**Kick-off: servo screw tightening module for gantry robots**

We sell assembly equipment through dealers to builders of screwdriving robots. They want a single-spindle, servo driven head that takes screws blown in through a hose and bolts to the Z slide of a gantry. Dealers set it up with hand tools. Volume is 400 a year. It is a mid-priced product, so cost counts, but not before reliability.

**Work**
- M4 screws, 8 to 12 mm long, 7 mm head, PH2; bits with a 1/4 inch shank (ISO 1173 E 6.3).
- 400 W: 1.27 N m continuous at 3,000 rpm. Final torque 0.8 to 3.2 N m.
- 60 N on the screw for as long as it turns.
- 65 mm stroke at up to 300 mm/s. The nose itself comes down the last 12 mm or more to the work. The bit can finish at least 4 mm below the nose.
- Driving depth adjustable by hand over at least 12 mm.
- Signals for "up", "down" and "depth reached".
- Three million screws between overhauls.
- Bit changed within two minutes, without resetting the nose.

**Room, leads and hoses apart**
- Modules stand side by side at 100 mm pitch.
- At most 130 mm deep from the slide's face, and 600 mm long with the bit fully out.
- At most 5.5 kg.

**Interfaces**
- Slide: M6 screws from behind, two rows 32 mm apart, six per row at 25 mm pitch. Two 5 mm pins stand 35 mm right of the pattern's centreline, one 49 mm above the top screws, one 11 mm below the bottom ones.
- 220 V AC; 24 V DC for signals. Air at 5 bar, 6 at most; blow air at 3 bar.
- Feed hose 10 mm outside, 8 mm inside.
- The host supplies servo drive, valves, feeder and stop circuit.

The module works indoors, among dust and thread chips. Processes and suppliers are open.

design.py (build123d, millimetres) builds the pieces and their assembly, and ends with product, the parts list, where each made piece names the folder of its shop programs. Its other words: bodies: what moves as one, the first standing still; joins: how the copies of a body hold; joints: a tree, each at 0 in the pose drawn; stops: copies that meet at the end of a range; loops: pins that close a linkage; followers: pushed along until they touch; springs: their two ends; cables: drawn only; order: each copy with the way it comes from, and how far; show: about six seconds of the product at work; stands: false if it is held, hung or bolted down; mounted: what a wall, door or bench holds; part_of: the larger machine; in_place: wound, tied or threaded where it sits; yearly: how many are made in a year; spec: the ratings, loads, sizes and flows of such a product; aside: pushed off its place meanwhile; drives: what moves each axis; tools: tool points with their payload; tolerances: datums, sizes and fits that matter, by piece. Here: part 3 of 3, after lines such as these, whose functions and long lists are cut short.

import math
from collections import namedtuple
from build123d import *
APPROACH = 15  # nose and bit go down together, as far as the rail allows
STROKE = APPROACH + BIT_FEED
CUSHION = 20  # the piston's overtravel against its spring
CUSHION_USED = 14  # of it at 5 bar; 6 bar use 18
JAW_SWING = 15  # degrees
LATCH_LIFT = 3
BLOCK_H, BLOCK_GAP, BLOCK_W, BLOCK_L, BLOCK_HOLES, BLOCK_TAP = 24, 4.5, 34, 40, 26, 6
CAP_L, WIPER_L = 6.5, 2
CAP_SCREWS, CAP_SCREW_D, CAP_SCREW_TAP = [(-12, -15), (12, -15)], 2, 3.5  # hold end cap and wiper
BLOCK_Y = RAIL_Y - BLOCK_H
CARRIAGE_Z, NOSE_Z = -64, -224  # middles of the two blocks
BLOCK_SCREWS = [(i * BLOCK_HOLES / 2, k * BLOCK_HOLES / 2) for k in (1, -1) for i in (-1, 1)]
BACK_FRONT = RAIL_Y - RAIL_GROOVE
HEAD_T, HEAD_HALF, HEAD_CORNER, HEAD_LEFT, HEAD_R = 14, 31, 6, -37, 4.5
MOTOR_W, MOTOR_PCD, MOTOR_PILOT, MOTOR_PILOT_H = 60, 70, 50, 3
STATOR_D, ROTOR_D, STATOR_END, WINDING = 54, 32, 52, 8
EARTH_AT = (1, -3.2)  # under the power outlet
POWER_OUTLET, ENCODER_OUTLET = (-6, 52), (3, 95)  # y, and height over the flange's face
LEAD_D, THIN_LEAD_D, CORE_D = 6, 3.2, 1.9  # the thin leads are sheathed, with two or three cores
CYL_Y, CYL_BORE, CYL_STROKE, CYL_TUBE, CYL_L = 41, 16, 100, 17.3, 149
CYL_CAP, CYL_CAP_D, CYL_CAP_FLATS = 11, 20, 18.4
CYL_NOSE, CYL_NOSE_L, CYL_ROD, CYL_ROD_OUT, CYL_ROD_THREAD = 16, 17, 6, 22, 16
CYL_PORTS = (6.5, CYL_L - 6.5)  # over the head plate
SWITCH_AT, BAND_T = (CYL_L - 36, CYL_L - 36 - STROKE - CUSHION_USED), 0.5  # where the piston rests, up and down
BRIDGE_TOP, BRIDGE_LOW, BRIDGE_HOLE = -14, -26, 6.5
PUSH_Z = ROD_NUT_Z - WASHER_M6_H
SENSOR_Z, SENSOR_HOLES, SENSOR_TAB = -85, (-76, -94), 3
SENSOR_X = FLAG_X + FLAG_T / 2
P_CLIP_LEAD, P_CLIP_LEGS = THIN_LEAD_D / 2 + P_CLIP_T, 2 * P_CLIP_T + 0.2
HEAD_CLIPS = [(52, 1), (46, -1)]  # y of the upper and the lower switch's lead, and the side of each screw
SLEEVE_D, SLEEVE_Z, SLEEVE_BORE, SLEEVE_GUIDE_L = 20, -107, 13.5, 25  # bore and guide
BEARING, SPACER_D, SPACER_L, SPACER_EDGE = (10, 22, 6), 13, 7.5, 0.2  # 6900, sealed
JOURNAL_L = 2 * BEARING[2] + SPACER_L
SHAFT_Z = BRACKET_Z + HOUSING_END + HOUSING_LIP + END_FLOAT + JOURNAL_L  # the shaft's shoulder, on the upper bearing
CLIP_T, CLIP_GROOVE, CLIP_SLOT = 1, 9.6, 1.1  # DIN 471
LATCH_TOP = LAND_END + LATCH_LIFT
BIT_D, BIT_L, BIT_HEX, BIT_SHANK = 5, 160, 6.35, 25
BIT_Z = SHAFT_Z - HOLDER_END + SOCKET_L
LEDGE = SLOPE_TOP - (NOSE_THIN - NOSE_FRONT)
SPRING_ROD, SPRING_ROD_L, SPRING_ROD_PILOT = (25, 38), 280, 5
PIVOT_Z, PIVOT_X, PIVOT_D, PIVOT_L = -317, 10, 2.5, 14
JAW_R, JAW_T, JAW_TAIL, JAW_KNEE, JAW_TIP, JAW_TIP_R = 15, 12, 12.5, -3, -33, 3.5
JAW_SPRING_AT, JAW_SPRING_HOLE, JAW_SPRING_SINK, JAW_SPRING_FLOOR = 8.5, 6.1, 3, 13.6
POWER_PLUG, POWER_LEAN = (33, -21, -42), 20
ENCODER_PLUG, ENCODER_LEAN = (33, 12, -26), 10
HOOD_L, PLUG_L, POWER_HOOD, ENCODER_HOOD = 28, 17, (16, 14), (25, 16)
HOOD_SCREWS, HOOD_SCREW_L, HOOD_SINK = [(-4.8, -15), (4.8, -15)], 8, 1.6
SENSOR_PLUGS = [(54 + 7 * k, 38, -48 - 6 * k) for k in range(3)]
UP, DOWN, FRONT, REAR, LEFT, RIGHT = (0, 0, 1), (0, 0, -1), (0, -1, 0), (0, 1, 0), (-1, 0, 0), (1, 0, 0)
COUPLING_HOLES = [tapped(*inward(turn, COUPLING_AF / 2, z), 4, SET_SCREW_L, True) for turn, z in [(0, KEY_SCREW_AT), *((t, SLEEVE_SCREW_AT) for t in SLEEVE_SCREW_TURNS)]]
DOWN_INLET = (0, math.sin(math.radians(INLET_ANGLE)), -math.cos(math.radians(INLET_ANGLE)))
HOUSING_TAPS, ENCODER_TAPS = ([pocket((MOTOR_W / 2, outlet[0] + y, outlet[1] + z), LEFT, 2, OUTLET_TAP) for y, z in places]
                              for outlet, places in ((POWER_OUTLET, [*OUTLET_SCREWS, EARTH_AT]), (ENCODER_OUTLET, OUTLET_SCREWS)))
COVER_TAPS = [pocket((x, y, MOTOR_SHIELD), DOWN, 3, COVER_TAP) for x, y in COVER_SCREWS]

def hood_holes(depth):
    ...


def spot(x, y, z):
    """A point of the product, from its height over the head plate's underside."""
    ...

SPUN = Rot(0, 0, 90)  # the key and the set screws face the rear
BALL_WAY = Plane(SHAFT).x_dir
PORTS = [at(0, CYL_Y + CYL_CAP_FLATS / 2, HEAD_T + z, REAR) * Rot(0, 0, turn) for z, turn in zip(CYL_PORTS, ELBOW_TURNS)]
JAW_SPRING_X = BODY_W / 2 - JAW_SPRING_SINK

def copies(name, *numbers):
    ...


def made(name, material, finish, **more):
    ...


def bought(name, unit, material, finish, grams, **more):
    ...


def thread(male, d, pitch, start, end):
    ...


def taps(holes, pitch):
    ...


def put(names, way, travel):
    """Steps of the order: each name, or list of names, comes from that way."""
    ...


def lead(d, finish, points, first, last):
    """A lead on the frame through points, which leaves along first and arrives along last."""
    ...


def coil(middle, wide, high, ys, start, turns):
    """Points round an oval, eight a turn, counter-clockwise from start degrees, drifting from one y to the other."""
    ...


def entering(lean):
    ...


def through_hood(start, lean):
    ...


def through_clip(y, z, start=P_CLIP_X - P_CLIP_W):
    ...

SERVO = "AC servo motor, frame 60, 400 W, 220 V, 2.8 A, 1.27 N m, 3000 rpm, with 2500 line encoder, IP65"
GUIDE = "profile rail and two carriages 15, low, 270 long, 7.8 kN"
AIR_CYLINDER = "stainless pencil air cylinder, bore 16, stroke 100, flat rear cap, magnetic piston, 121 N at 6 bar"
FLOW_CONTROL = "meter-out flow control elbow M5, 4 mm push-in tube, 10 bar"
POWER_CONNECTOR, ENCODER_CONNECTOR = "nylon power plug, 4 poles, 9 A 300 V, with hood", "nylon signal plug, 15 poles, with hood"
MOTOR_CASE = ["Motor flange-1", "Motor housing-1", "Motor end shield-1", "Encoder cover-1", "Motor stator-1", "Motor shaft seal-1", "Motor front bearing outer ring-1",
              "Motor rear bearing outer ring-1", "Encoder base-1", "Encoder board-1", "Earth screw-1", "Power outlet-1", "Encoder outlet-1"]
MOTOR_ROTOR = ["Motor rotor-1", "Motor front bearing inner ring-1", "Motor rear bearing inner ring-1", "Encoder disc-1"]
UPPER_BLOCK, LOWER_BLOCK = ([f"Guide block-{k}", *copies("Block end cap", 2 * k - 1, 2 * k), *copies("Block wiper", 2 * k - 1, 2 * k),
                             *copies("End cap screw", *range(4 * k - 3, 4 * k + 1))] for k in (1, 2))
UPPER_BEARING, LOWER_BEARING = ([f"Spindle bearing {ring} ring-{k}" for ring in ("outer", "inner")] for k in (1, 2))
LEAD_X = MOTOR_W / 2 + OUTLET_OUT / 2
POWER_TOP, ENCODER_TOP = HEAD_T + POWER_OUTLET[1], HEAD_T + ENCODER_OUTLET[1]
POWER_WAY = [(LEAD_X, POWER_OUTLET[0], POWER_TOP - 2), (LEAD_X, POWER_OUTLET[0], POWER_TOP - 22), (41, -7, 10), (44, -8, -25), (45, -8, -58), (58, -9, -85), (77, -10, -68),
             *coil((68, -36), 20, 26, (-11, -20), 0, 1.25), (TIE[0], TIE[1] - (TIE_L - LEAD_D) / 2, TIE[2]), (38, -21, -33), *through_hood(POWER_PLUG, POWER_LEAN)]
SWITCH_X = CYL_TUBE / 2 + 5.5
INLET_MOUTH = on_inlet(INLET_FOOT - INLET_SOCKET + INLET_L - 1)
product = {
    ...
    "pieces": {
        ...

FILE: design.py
        **made("Nose spring", "spring steel", "blackened steel"),
        **made("Cushion spring", "spring steel", "steel"),
        **made("Jaw spring", "spring steel", "steel"),
        **made("Latch spring", "spring steel", "blackened steel"),

        **bought("Motor flange", SERVO, "aluminium", "aluminium", 110),
        **bought("Motor housing", SERVO, "aluminium", "black paint", 110, threads=taps(HOUSING_TAPS, 0.4)),
        **bought("Motor end shield", SERVO, "aluminium", "aluminium", 65, threads=taps(COVER_TAPS, 0.5)),
        **bought("Encoder cover", SERVO, "aluminium", "black paint", 130, threads=taps(ENCODER_TAPS, 0.4)),
        **bought("Motor stator", SERVO, "electrical steel and copper", "copper", 480),
        **bought("Motor rotor", SERVO, "steel and magnets", "steel", 310),
        **bought("Motor shaft seal", SERVO, "rubber NBR", "black rubber", 2),
        **bought("Motor front bearing outer ring", SERVO, "bearing steel", "steel", 31),
        **bought("Motor front bearing inner ring", SERVO, "bearing steel", "steel", 14),
        **bought("Motor rear bearing outer ring", SERVO, "bearing steel", "steel", 13),
        **bought("Motor rear bearing inner ring", SERVO, "bearing steel", "steel", 6),
        **bought("Encoder base", SERVO, "aluminium", "aluminium", 22),
        **bought("Encoder disc", SERVO, "stainless steel", "stainless steel", 12),
        **bought("Encoder board", SERVO, "FR4", "green plastic", 7),
        **bought("Earth screw", SERVO, "steel", "zinc steel", 0.18, threads=[thread(True, 2, 0.4, (0, 0, 0), (0, 0, -3))]),
        **bought("Power outlet", SERVO, "PA6-GF30", "black plastic", 7),
        **bought("Encoder outlet", SERVO, "PA6-GF30", "black plastic", 7),
        "Cover screw": {"bought": "ISO4762 M3x40", "finish": "zinc steel"},
        "Outlet screw": {"bought": "ISO7045 M2x16", "finish": "zinc steel"},
        **bought("Power plug hood", POWER_CONNECTOR, "PA6", "black plastic", 6, threads=taps(hood_holes(POWER_HOOD[1]), 0.4)),
        **bought("Power hood screw", POWER_CONNECTOR, "steel", "zinc steel", 0.3, threads=[thread(True, 2, 0.4, (0, 0, 0), (0, 0, -HOOD_SCREW_L))]),
        **bought("Power plug", POWER_CONNECTOR, "PA6", "#eeeadf plastic", 4),
        **bought("Encoder plug hood", ENCODER_CONNECTOR, "PA6", "black plastic", 9, threads=taps(hood_holes(ENCODER_HOOD[1]), 0.4)),
        **bought("Encoder hood screw", ENCODER_CONNECTOR, "steel", "zinc steel", 0.3, threads=[thread(True, 2, 0.4, (0, 0, 0), (0, 0, -HOOD_SCREW_L))]),
        **bought("Encoder plug", ENCODER_CONNECTOR, "PA6", "#eeeadf plastic", 8),
        **bought("Cable tie", "nylon cable tie, 2.5 wide, round the coiled leads", "PA6", "natural white nylon", 0.4, flexible=True),
        **bought("Lead clip", "nylon P-clip 3.2 mm (1/8 inch), 10 wide, M4, black", "PA6", "black plastic", 0.5, flexible=True),
        **bought("Sensor plug", "nylon signal plug, 3 poles, 2.5 mm pitch", "PA6", "#eeeadf plastic", 1),
        **bought("Rail", GUIDE, "bearing steel", "ground steel", 338),
        **bought("Guide block", GUIDE, "bearing steel", "ground steel", 138, threads=[
            *[thread(False, 4, 0.7, (x, -BLOCK_H, z), (x, BLOCK_TAP - BLOCK_H, z)) for x, z in BLOCK_SCREWS],
            *[thread(False, CAP_SCREW_D, 0.4, (x, y, end * BLOCK_L / 2), (x, y, end * (BLOCK_L / 2 - CAP_SCREW_TAP - 1))) for x, y in CAP_SCREWS for end in (1, -1)]]),
        **bought("End cap screw", GUIDE, "steel", "blackened steel", 0.35, threads=[thread(True, CAP_SCREW_D, 0.4, (0, 0, 0), (0, 0, -WIPER_L - CAP_L - CAP_SCREW_TAP))]),
        **bought("Block end cap", GUIDE, "acetal (POM)", "#2f9a5e plastic", 4),
        **bought("Block wiper", GUIDE, "steel and NBR", "black plastic", 2),
        **bought("Cylinder body", AIR_CYLINDER, "stainless steel 304 and aluminium", "stainless steel", 92, threads=[
            thread(True, CYL_NOSE, 1.5, (0, 0, 0), (0, 0, -CYL_NOSE_L)), *[thread(False, 5, 0.8, (0, CYL_CAP_FLATS / 2, z), (0, CYL_CAP_FLATS / 2 - 4.5, z)) for z in CYL_PORTS]]),
        **bought("Piston rod", AIR_CYLINDER, "stainless steel", "chrome", 44, threads=[thread(True, CYL_ROD, 1, (0, 0, -CYL_ROD_OUT), (0, 0, -CYL_ROD_OUT - CYL_ROD_THREAD))]),
        **bought("Flow control stud", FLOW_CONTROL, "brass", "nickel", 6, threads=[thread(True, 5, 0.8, (0, 0, 0), (0, 0, -3.5))]),
        **bought("Flow control elbow", FLOW_CONTROL, "PBT", "#d8d6d0 plastic", 2.5),
        **bought("Switch band", "band clamp, 8 wide, for a tube of 17.3", "stainless steel", "stainless steel", 2, flexible=True),
        **bought("Reed switch", "reed switch 24 V 50 mA, two cores", "PBT", "light grey plastic", 2),
        **bought("Depth sensor", "slot photo sensor, 5 mm slot, 24 V 35 mA, NPN", "PBT", "black plastic", 4),
        **bought("Bit", "power bit PH2, 1/4 inch shank E 6.3, 5 x 160, S2 steel 60 HRC", "hardened tool steel", "steel", 27),
        **bought("Buffer", "urethane buffer washer 6 x 13 x 4, 90 Shore A", "TPU", "black rubber", 0.5),
        **bought("Hanger bush", "wrapped composite bush 6 x 8 x 10", "mild steel strip with sintered bronze and PTFE lining", "tin-plated steel", 1.65),
        **bought("Key", "parallel key 5 x 5 x 20, round ends", "steel C45", "bright steel", 3.71),
        **bought("Circlip", "shaft circlip DIN 471 10 x 1, groove 9.6 x 1.1", "spring steel", "blackened spring steel", 0.43, flexible=True),
        **bought("Bore circlip", "bore circlip DIN 472 22 x 1, groove 23 x 1.1", "spring steel", "blackened spring steel", 1.01, flexible=True),
        **bought("Snap ring", "round wire snap ring for a 3/8 inch shaft, wire 0.6", "spring steel", "steel", 0.06, flexible=True),
        **bought("Dowel", "hardened dowel pin 4 m6 x 16, steel, ISO 8734", "hardened steel, 60 HRC", "ground steel", 1.58),
        **bought("Jaw pin", "hardened dowel pin 2.5 m6 x 14, steel, ISO 8734", "hardened steel, 60 HRC", "ground steel", 0.54),
        **bought("Large washer", "large washer ISO7093 M4, 12 x 1, zinc steel", "steel", "zinc steel", 0.8),
        "Spindle bearing outer ring": {"bought": "BEARING 6900"},
        "Spindle bearing inner ring": {"bought": "BEARING 6900"},
        "Latch ball": {"bought": "BALL 2"},
        **{f"Screw {size}": {"bought": f"ISO4762 {size}", "finish": "blackened steel"} for size in ("M3x10", "M4x8", "M4x10", "M4x12", "M4x16", "M5x16", "M5x20", "M5x30")},
        "Rod screw M3 with thread lock": {"bought": "ISO4762 M3x10", "finish": "blackened steel"},
        "Rod screw M4 with thread lock": {"bought": "ISO4762 M4x12", "finish": "blackened steel"},
        "Flag screw": {"bought": "ISO4762 M3x8", "finish": "blackened steel"},
        "Set screw with thread lock": {"bought": "ISO4026 M4x5", "finish": "blackened steel"},
        "Lock nut M5": {"bought": "ISO7040 M5"},
        "Nut M6": {"bought": "ISO4032 M6", "finish": "blackened steel"},
        "Cylinder nut": {"bought": "ISO4035 M16x1.5"},
        "Washer M3": {"bought": "ISO7089 M3"},
        "Washer M4": {"bought": "ISO7089 M4"},
        "Washer M6": {"bought": "ISO7089 M6"},
    },
    "bodies": {
        "frame": ["Back plate-1"],
        "spindle": [*MOTOR_ROTOR, "Key-1", "Coupling-1", *copies("Set screw with thread lock", 1, 2, 3), "Drive sleeve-1"],
        "driver carriage": [*UPPER_BLOCK, "Carriage plate-1", *copies("Screw M4x16", 6, 7, 8, 9), "Flag-1", *copies("Washer M3", 1, 2), *copies("Flag screw", 1, 2), "Spindle bracket-1", *copies("Dowel", 3, 4),
                            *copies("Screw M4x12", 3, 4), "Hanger bush-1", "Bearing housing-1", *copies("Screw M5x16", 1, 2), "Bore circlip-1", *copies("Spindle bearing outer ring", 1, 2)],
        "piston": ["Piston rod-1", "Nut M6-1", "Washer M6-1", "Push rod-1", "Washer M4-4", "Rod screw M4 with thread lock-1"],
        "shaft": ["Drive shaft-1", *copies("Spindle bearing inner ring", 1, 2), "Bearing spacer-1", "Circlip-1", "Latch ball-1", "Snap ring-1", "Bit-1", "Latch spring-1"],  # the ball floats in its hole
        "latch": ["Latch sleeve-1"],
        "nose carriage": [*LOWER_BLOCK, "Nose bracket-1", *copies("Screw M4x8", 1, 2), *copies("Screw M4x16", 10, 11, 12, 13), "Hanger rod-1", "Rod screw M3 with thread lock-1", "Screw M4x10-4", "Depth collar-1",
                          "Buffer-1", "Washer M6-2", *copies("Nut M6", 2, 3), "Nose tube-1", "Nose body-1", "Inlet tube-1", *copies("Jaw spring", 1, 2)],
        "right jaw": ["Jaw-1", "Jaw pin-1"],
        "left jaw": ["Jaw-2", "Jaw pin-2"],
    },
    # Screws and the cylinder's nut go in with thread lock; the nose body, which is tightened on its shoulder, and the screws of clamps, flag and clips go in dry.
    "joins": [
        *[[pin, plate, "press"] for pin in copies("Dowel", 1, 2) for plate in ("Back plate-1", "Head plate-1")],
        *[[pin, "Spindle bracket-1", "press"] for pin in copies("Dowel", 3, 4)],
        ["Hanger bush-1", "Spindle bracket-1", "press"],
        ["Spindle bearing outer ring-1", "Bearing housing-1", "glue"],  # medium retaining compound against creep; it lets go under a puller
        *[[ring, "Drive shaft-1", "press"] for ring in copies("Spindle bearing inner ring", 1, 2)],
        *[[f"Jaw pin-{k}", f"Jaw-{k}", "press"] for k in (1, 2)],
        ["Inlet tube-1", "Nose body-1", "braze"],  # with copper, in a furnace; the two are then case-hardened as one
        ["Nose tube-1", "Nose bracket-1", "clamp"],
        ["Depth collar-1", "Hanger rod-1", "clamp"],
        *[[f"Flow control elbow-{k}", f"Flow control stud-{k}", "press"] for k in (1, 2)],  # it swivels on the stud's O-rings, whose squeeze keeps it where it is turned
        *[[f"Switch band-{k}", held, "clamp"] for k in (1, 2) for held in ("Cylinder body-1", f"Reed switch-{k}")],
    ],
    "joints": [
        {"name": "spindle", "type": "hinge", "on": "frame", "moves": "spindle", "at": spot(0, 0, HEAD_T), "axis": DOWN},
        {"name": "stroke", "type": "slide", "on": "frame", "moves": "driver carriage", "at": spot(0, BLOCK_Y, CARRIAGE_Z), "axis": DOWN, "range": [0, STROKE]},  # as the collar is set
        {"name": "cushion", "type": "slide", "on": "driver carriage", "moves": "piston", "at": spot(0, CYL_Y, CARRIAGE_Z + BRIDGE_TOP), "axis": DOWN, "range": [0, CUSHION]},
        {"name": "approach", "type": "slide", "on": "frame", "moves": "nose carriage", "at": spot(0, BLOCK_Y, NOSE_Z), "axis": DOWN, "range": [0, APPROACH]},
        {"name": "telescope", "type": "slide", "on": "spindle", "moves": "shaft", "at": spot(0, 0, SLEEVE_Z), "axis": DOWN, "range": [0, STROKE]},
        {"name": "bit latch", "type": "slide", "on": "shaft", "moves": "latch", "at": spot(0, 0, SHAFT_Z - LATCH_TOP), "axis": UP, "range": [0, LATCH_LIFT]},
        {"name": "right jaw", "type": "hinge", "on": "nose carriage", "moves": "right jaw", "at": spot(PIVOT_X, 0, PIVOT_Z), "axis": FRONT, "range": [0, JAW_SWING]},
        {"name": "left jaw", "type": "hinge", "on": "nose carriage", "moves": "left jaw", "at": spot(-PIVOT_X, 0, PIVOT_Z), "axis": REAR, "range": [0, JAW_SWING]},
    ],
    "loops": [{"between": ["shaft", "driver carriage"], "at": spot(0, 0, SHAFT_Z - BEARING[2] / 2), "axis": DOWN}],
    "followers": [
        {"joint": "approach", "between": ["Buffer-1", "Spindle bracket-1"], "toward": 1},
        {"joint": "right jaw", "between": ["Jaw-1", "Bit-1"], "toward": -1},  # in use the screw's head opens the jaws ahead of the bit
        {"joint": "left jaw", "between": ["Jaw-2", "Bit-1"], "toward": -1},
    ],
    "stops": [
        {"joint": "stroke", "at": 0, "between": ["Piston rod-1", "Cylinder body-1"]},
        {"joint": "stroke", "at": STROKE, "between": ["Spindle bracket-1", "Depth collar-1"]},
        {"joint": "approach", "at": APPROACH, "between": ["Nose bracket-1", "Buffer-2"]},
        {"joint": "cushion", "at": 0, "between": ["Washer M4-4", "Carriage plate-1"]},
        {"joint": "cushion", "at": CUSHION, "between": ["Push rod-1", "Carriage plate-1"]},
        {"joint": "bit latch", "at": 0, "between": ["Latch sleeve-1", "Snap ring-1"]},
        {"joint": "bit latch", "at": LATCH_LIFT, "between": ["Latch sleeve-1", "Drive shaft-1"]},
        *[{"joint": f"{side} jaw", "at": angle, "between": [jaw_copy, "Nose body-1"]} for side, jaw_copy in (("right", "Jaw-1"), ("left", "Jaw-2")) for angle in (0, JAW_SWING)],
    ],
    "springs": [
        {"copy": "Nose spring-1", "from": ["nose carriage", spot(*SPRING_ROD, NOSE_Z + LEDGE)], "to": ["frame", spot(*SPRING_ROD, 0)]},
        {"copy": "Cushion spring-1", "from": ["driver carriage", spot(0, CYL_Y, CARRIAGE_Z + BRIDGE_TOP)], "to": ["piston", spot(0, CYL_Y, PUSH_Z)]},
        {"copy": "Latch spring-1", "from": ["latch", spot(0, 0, SHAFT_Z - LATCH_TOP)], "to": ["shaft", spot(0, 0, SHAFT_Z - JOURNAL_L - CLIP_SLOT)]},
        *[{"copy": name, "from": ["nose carriage", spot(side * JAW_SPRING_X, 0, PIVOT_Z + JAW_SPRING_AT)], "to": [body, spot(side * JAW_SPRING_FLOOR, 0, PIVOT_Z + JAW_SPRING_AT)]}
          for name, body, side in (("Jaw spring-1", "right jaw", 1), ("Jaw spring-2", "left jaw", -1))],
    ],
    "drives": [
        {"joint": "spindle", "by": ["Motor stator-1", "Motor rotor-1"], "rated": 1.27, "peak": 3.9, "speed": 18000, "brake": False},
        # The cylinder pushes with these forces at 5 and 6 bar, and lifts with 86 and 104 N. Its own travel is stroke plus cushion
        {"joint": "stroke", "by": ["Cylinder body-1", "Piston rod-1"], "rated": 100, "peak": 121, "speed": 300},
    ],
    "tools": [{"on": "Bit-1", "at": spot(0, 0, BIT_Z - BIT_L), "payload_kg": 0.005}],
    # Supplies, all from the host's cabinet:
    #   220 V AC servo drive behind a 6 A breaker and a contactor, 2.8 A rated and 8.4 A peak -> power plug (U, V, W, earth) -> 4 x 0.75 mm2 lead -> stator; the motor has no brake
    #   5 V, 0.2 A from the drive -> encoder plug (A, B, Z and U, V, W pairs, 5 V, 0 V, screen) -> screened lead -> encoder board
    #   24 V DC, 0.15 A, fused at 0.5 A -> three sensor plugs -> grey leads -> upper and lower reed switch and the depth sensor, each to an input of the controller
    #   24 V DC, 0.6 A, fused at 1 A -> the stop button's safety relay -> contactor, drive enable, dump valve, both coils of the stroke valve, blow valve
    #   air at 5 bar -> dump valve -> 5/3 stroke valve with vented centre -> the two flow controls; a regulator in the cap's line sets the bit's thrust,
    #     and a pilot check with a hand vent, in the rod's line, alone keeps the carriage from dropping: bits are changed with the carriage down
    #   air from the dump valve, at 3 bar -> blow valve -> feeder -> hose -> inlet tube
    #   The stop button cuts both drives: the motor loses its mains, and the cylinder's cap side is vented, so that the bit presses no more
    #   and the carriage can be pushed up by hand. No lead runs to a moving part.
    "cables": [
        lead(LEAD_D, "black rubber", POWER_WAY, DOWN, entering(POWER_LEAN)),
        lead(LEAD_D, "black rubber", [(LEAD_X, ENCODER_OUTLET[0], ENCODER_TOP), (LEAD_X, ENCODER_OUTLET[0], ENCODER_TOP - 22), (39, 8, 62), (44, 5, 20), (48, -1, -12),
                                      *coil((67, -32), 18, 33, (-2, 12), 180, 1.75), (50, 12, -1), (37, 12, -14), *through_hood(ENCODER_PLUG, ENCODER_LEAN)], DOWN, entering(ENCODER_LEAN)),
        *[lead(CORE_D, colour, [(x, POWER_OUTLET[0] + y, POWER_TOP + z) for x in (LEAD_X - 3, end)], LEFT, LEFT) for colour, y, z, end in [
            ("red plastic", 0, 2, STATOR_D / 2 - 3.8), ("white plastic", 2, 2, STATOR_D / 2 - 3.4), ("black plastic", 1, 4, STATOR_D / 2 - 3.6)]],  # U, V and W
        lead(CORE_D, "green and yellow plastic", [(MOTOR_W / 2 + 1.6, POWER_OUTLET[0] + EARTH_AT[0], POWER_TOP + EARTH_AT[1]), (LEAD_X, POWER_OUTLET[0], POWER_TOP - 10), *POWER_WAY[1:]],
             RIGHT, entering(POWER_LEAN)),  # the earth core, from the motor's frame; it is one of the power lead's four
        lead(THIN_LEAD_D, "grey plastic", [(LEAD_X - 3, ENCODER_OUTLET[0], ENCODER_TOP), (15, ENCODER_OUTLET[0], ENCODER_TOP)], LEFT, LEFT),
        *[lead(THIN_LEAD_D, "light grey plastic", [*start, *coil((60 + 2 * k, -10 - 3 * k), 11, 40, (21 + 6 * k, 26 + 6 * k), 180, 1.75 + 0.125 * k), (plug[0], plug[1], plug[2] + 18), plug], way, DOWN)
          for k, (start, way, plug) in enumerate([
              ([(SWITCH_X, CYL_Y, HEAD_T + SWITCH_AT[0] - 10), (SWITCH_X, CYL_Y, HEAD_T + SWITCH_AT[0] - 22), (17, 49, 60), (19, 52, 32), (23, 52, 21),
                *through_clip(HEAD_CLIPS[0][0], HEAD_T + P_CLIP_LEAD), (60, 46, 16), (62, 33, 12), (53, 24, 3)], DOWN, SENSOR_PLUGS[0]),
              ([(SWITCH_X, CYL_Y, HEAD_T + SWITCH_AT[1] - 10), (SWITCH_X, CYL_Y, HEAD_T + SWITCH_AT[1] - 14), (18, 42, 20), (25, 45, 17),
                *through_clip(HEAD_CLIPS[1][0], HEAD_T + P_CLIP_LEAD), (57, 42, 14), (57, 33, 4)], DOWN, SENSOR_PLUGS[1]),
              ([*through_clip(BACK_FRONT - P_CLIP_LEAD, SENSOR_Z, SENSOR_X + 6.5), (58, 65, -78), (60, 58, -40), (66, 52, 20), (58, 40, 26)], RIGHT, SENSOR_PLUGS[2])])],
    ],
    "order": [
        {"group": "brazed nose", "steps": [{"put": ["Nose body-1"]}, *put(["Inlet tube-1"], [-v for v in DOWN_INLET], 30)]},
        {"put": ["Back plate-1"]},
        *put([["Rail-1", *UPPER_BLOCK, *LOWER_BLOCK]], FRONT, 30),
        {"put": copies("Screw M4x16", 1, 3, 4), "from": list(FRONT), "travel": 30, "aside": {copy: [0, 0, -10] for copy in LOWER_BLOCK}},  # the blocks are slid off each hole

        {"put": copies("Screw M4x16", 2, 5), "from": list(FRONT), "travel": 30, "aside": {copy: [0, 0, shift] for slid, shift in ((UPPER_BLOCK, -50), (LOWER_BLOCK, 10)) for copy in slid}},
        *put(["Depth sensor-1", copies("Screw M3x10", 1, 2), "Lead clip-3", "Washer M4-3", "Screw M4x10-3"], FRONT, 30),
        *put(["Head plate-1", copies("Screw M5x20", 1, 2, 3)], UP, 30),
        *put([["Cylinder body-1", "Piston rod-1"]], UP, 60),
        {"put": ["Cylinder nut-1"], "path": [[0, 0, -32], [0, -100, 0]]},
        *put(["Nut M6-1", "Washer M6-1", "Push rod-1", "Cushion spring-1"], DOWN, 90),
        {"group": "spindle unit", "steps": [  # the bearings are pressed on by their inner rings, before the housing goes over them
            {"put": ["Drive shaft-1"]},
            *put([UPPER_BEARING, "Bearing spacer-1", LOWER_BEARING, "Circlip-1", "Bearing housing-1"], DOWN, 50),
            *put(["Bore circlip-1"], UP, 105),
            *put(["Latch spring-1"], DOWN, 40),
            *put(["Latch ball-1"], BALL_WAY, 35),  # a dab of grease keeps it in its hole
            *put(["Latch sleeve-1", "Snap ring-1"], DOWN, 20),
        ]},
        {"group": "driver", "steps": [
            {"put": ["Spindle bracket-1"]},
            *put(["Hanger bush-1"], UP, 40),
            *put(["@spindle unit", copies("Screw M5x16", 1, 2)], DOWN, 120),
            *put([copies("Dowel", 3, 4), "Carriage plate-1"], REAR, 30),
            *put([copies("Screw M4x12", 3, 4)], FRONT, 20),
            *put(["Flag-1", copies("Washer M3", 1, 2), copies("Flag screw", 1, 2)], RIGHT, 30),
        ]},
        {"put": ["@driver"], "path": [[0, 0, -15], [0, -100, 0]]},
        *put([copies("Screw M4x16", 6, 7, 8, 9)], FRONT, 70),
        *put(["Washer M4-4", "Rod screw M4 with thread lock-1"], DOWN, 190),
        # A hollow mandrel in the motor's seat now centres the head plate on the shaft; its three screws are tightened, and the dowels' holes are drilled and reamed.
        *put([copies("Dowel", 1, 2)], UP, 30),
        *put(["Gusset-1", copies("Screw M4x12", 1, 2)], LEFT, 30),
        *put(["Screw M5x20-4"], UP, 30),
        *put([[f"Flow control stud-{k}", f"Flow control elbow-{k}"] for k in (1, 2)], REAR, 30),
        {"put": copies("Switch band", 1, 2), "in_place": "opened"},
        *put([copies("Reed switch", 1, 2)], RIGHT, 30),
        *put([copies("Lead clip", 1, 2), copies("Washer M4", 1, 2), copies("Screw M4x10", 1, 2)], UP, 20),
        {"group": "motor", "steps": [
            {"put": MOTOR_CASE + MOTOR_ROTOR},
            *put([copies("Cover screw", 1, 2, 3, 4)], UP, 50),  # these eight come fitted with the motor
            *put([copies("Outlet screw", 1, 2, 3, 4)], RIGHT, 25),
            *put(["Key-1"], REAR, 30),
            *put(["Coupling-1", "Drive sleeve-1"], DOWN, 40),
            *[{"put": [f"Set screw with thread lock-{k + 1}"], "from": list((SPUN * Pos(-Vector(hole.way))).position), "travel": 20} for k, hole in enumerate(COUPLING_HOLES)],
        ]},
        *put(["@motor", copies("Screw M5x30", 1, 2, 3, 4)], UP, 140),
        *put([copies("Lock nut M5", 1, 2, 3, 4)], DOWN, 15),
        *put(["Spring rod-1"], DOWN, 30),
        *put(["Rod screw M3 with thread lock-2"], UP, 30),
        *put(["Nose spring-1"], DOWN, 290),  # it slides free onto its rod, and the nose bracket then squeezes it
        {"group": "nose bracket", "steps": [
            {"put": ["Nose bracket-1"]},
            *put(["Hanger rod-1", "Depth collar-1"], UP, 100),
            *put(["Rod screw M3 with thread lock-1"], DOWN, 25),
            *put(["Screw M4x10-4"], FRONT, 25),
        ]},
        {"put": ["@nose bracket"], "path": [[0, 0, -45], [0, -100, 0]]},
        *put([[*copies("Screw M4x8", 1, 2), *copies("Screw M4x16", 10, 11)]], FRONT, 70),
        *put(["Buffer-1", "Washer M6-2", "Nut M6-2", "Nut M6-3"], UP, 25),
        *put(["Buffer-2", "Large washer-1", "Rod screw M4 with thread lock-2"], DOWN, 20),
        *put(["Nose tube-1"], DOWN, 40),
        *put([copies("Screw M4x16", 12, 13)], FRONT, 30),
        {"put": ["Bit-1"], "from": list(DOWN), "travel": 160, "aside": {"Latch sleeve-1": [0, 0, LATCH_LIFT], "Latch ball-1": list(0.5 * BALL_WAY)}},
        {"group": "nose", "steps": [
            {"put": ["@brazed nose"]},
            *put(["Jaw spring-1", "Jaw-1"], RIGHT, 20),
            *put(["Jaw spring-2", "Jaw-2"], LEFT, 20),
            *put([copies("Jaw pin", 1, 2)], REAR, 20),
        ]},
        *put(["@nose"], DOWN, 40),
        *put([*([f"{kind} plug hood-1", f"{kind} plug-1", *copies(f"{kind} hood screw", 1, 2)] for kind in ("Encoder", "Power")),
              copies("Sensor plug", 1, 2, 3)], RIGHT, 40),  # they come on their leads
        {"put": ["Cable tie-1"], "in_place": "tied"},
    ],
    "show": [
        {"move": {"stroke": APPROACH}, "seconds": 0.7},
        {"move": {"stroke": STROKE - 12, "spindle": 360}, "seconds": 1.2},
        {"move": {"stroke": STROKE, "spindle": 2160, "cushion": 10}, "seconds": 1.8},
        {"move": {"spindle": 2250, "cushion": CUSHION_USED}, "seconds": 0.7},
        {"move": {"cushion": 0}, "seconds": 0.4},
        {"move": {"stroke": 0}, "seconds": 1.2},
    ],
    "tolerances": {"together": [["Back plate", "Head plate"]]},
    "spec": {
        "grams": 4700,
        "volts": 220, "watts": 400,
        "mates": [["Head plate-1", f"PCD {MOTOR_PCD}"], ["Back plate-1", "M6"]],
        "work": [{"drive": "stroke", "by": "fluid", "out": "telescope", "travel": STROKE, "newtons": 60, "rated": 100}],
        "loads": [{"joint": "spindle", "newton_metres": 3.9}, {"on": "Bit-1", "newtons": 121, "way": list(UP), "at": spot(0, 0, BIT_Z - BIT_L)}],
        "flows": [
            {"of": "air", "bar": 3, "in": spot(0, INLET_MOUTH[0], PIVOT_Z + INLET_MOUTH[1]), "out": spot(0, 0, PIVOT_Z + JAW_TIP + 1), "bore": 4},  # blows the screw into the jaws
            *[{"of": "air", "bar": 6, "in": list((port * Pos(20, 0, 8)).position), "out": spot(0, CYL_Y + 5, HEAD_T + z), "bore": 1.5} for port, z in zip(PORTS, (CYL_CAP - 1, CYL_L - CYL_CAP + 1))],
        ],
    },
}
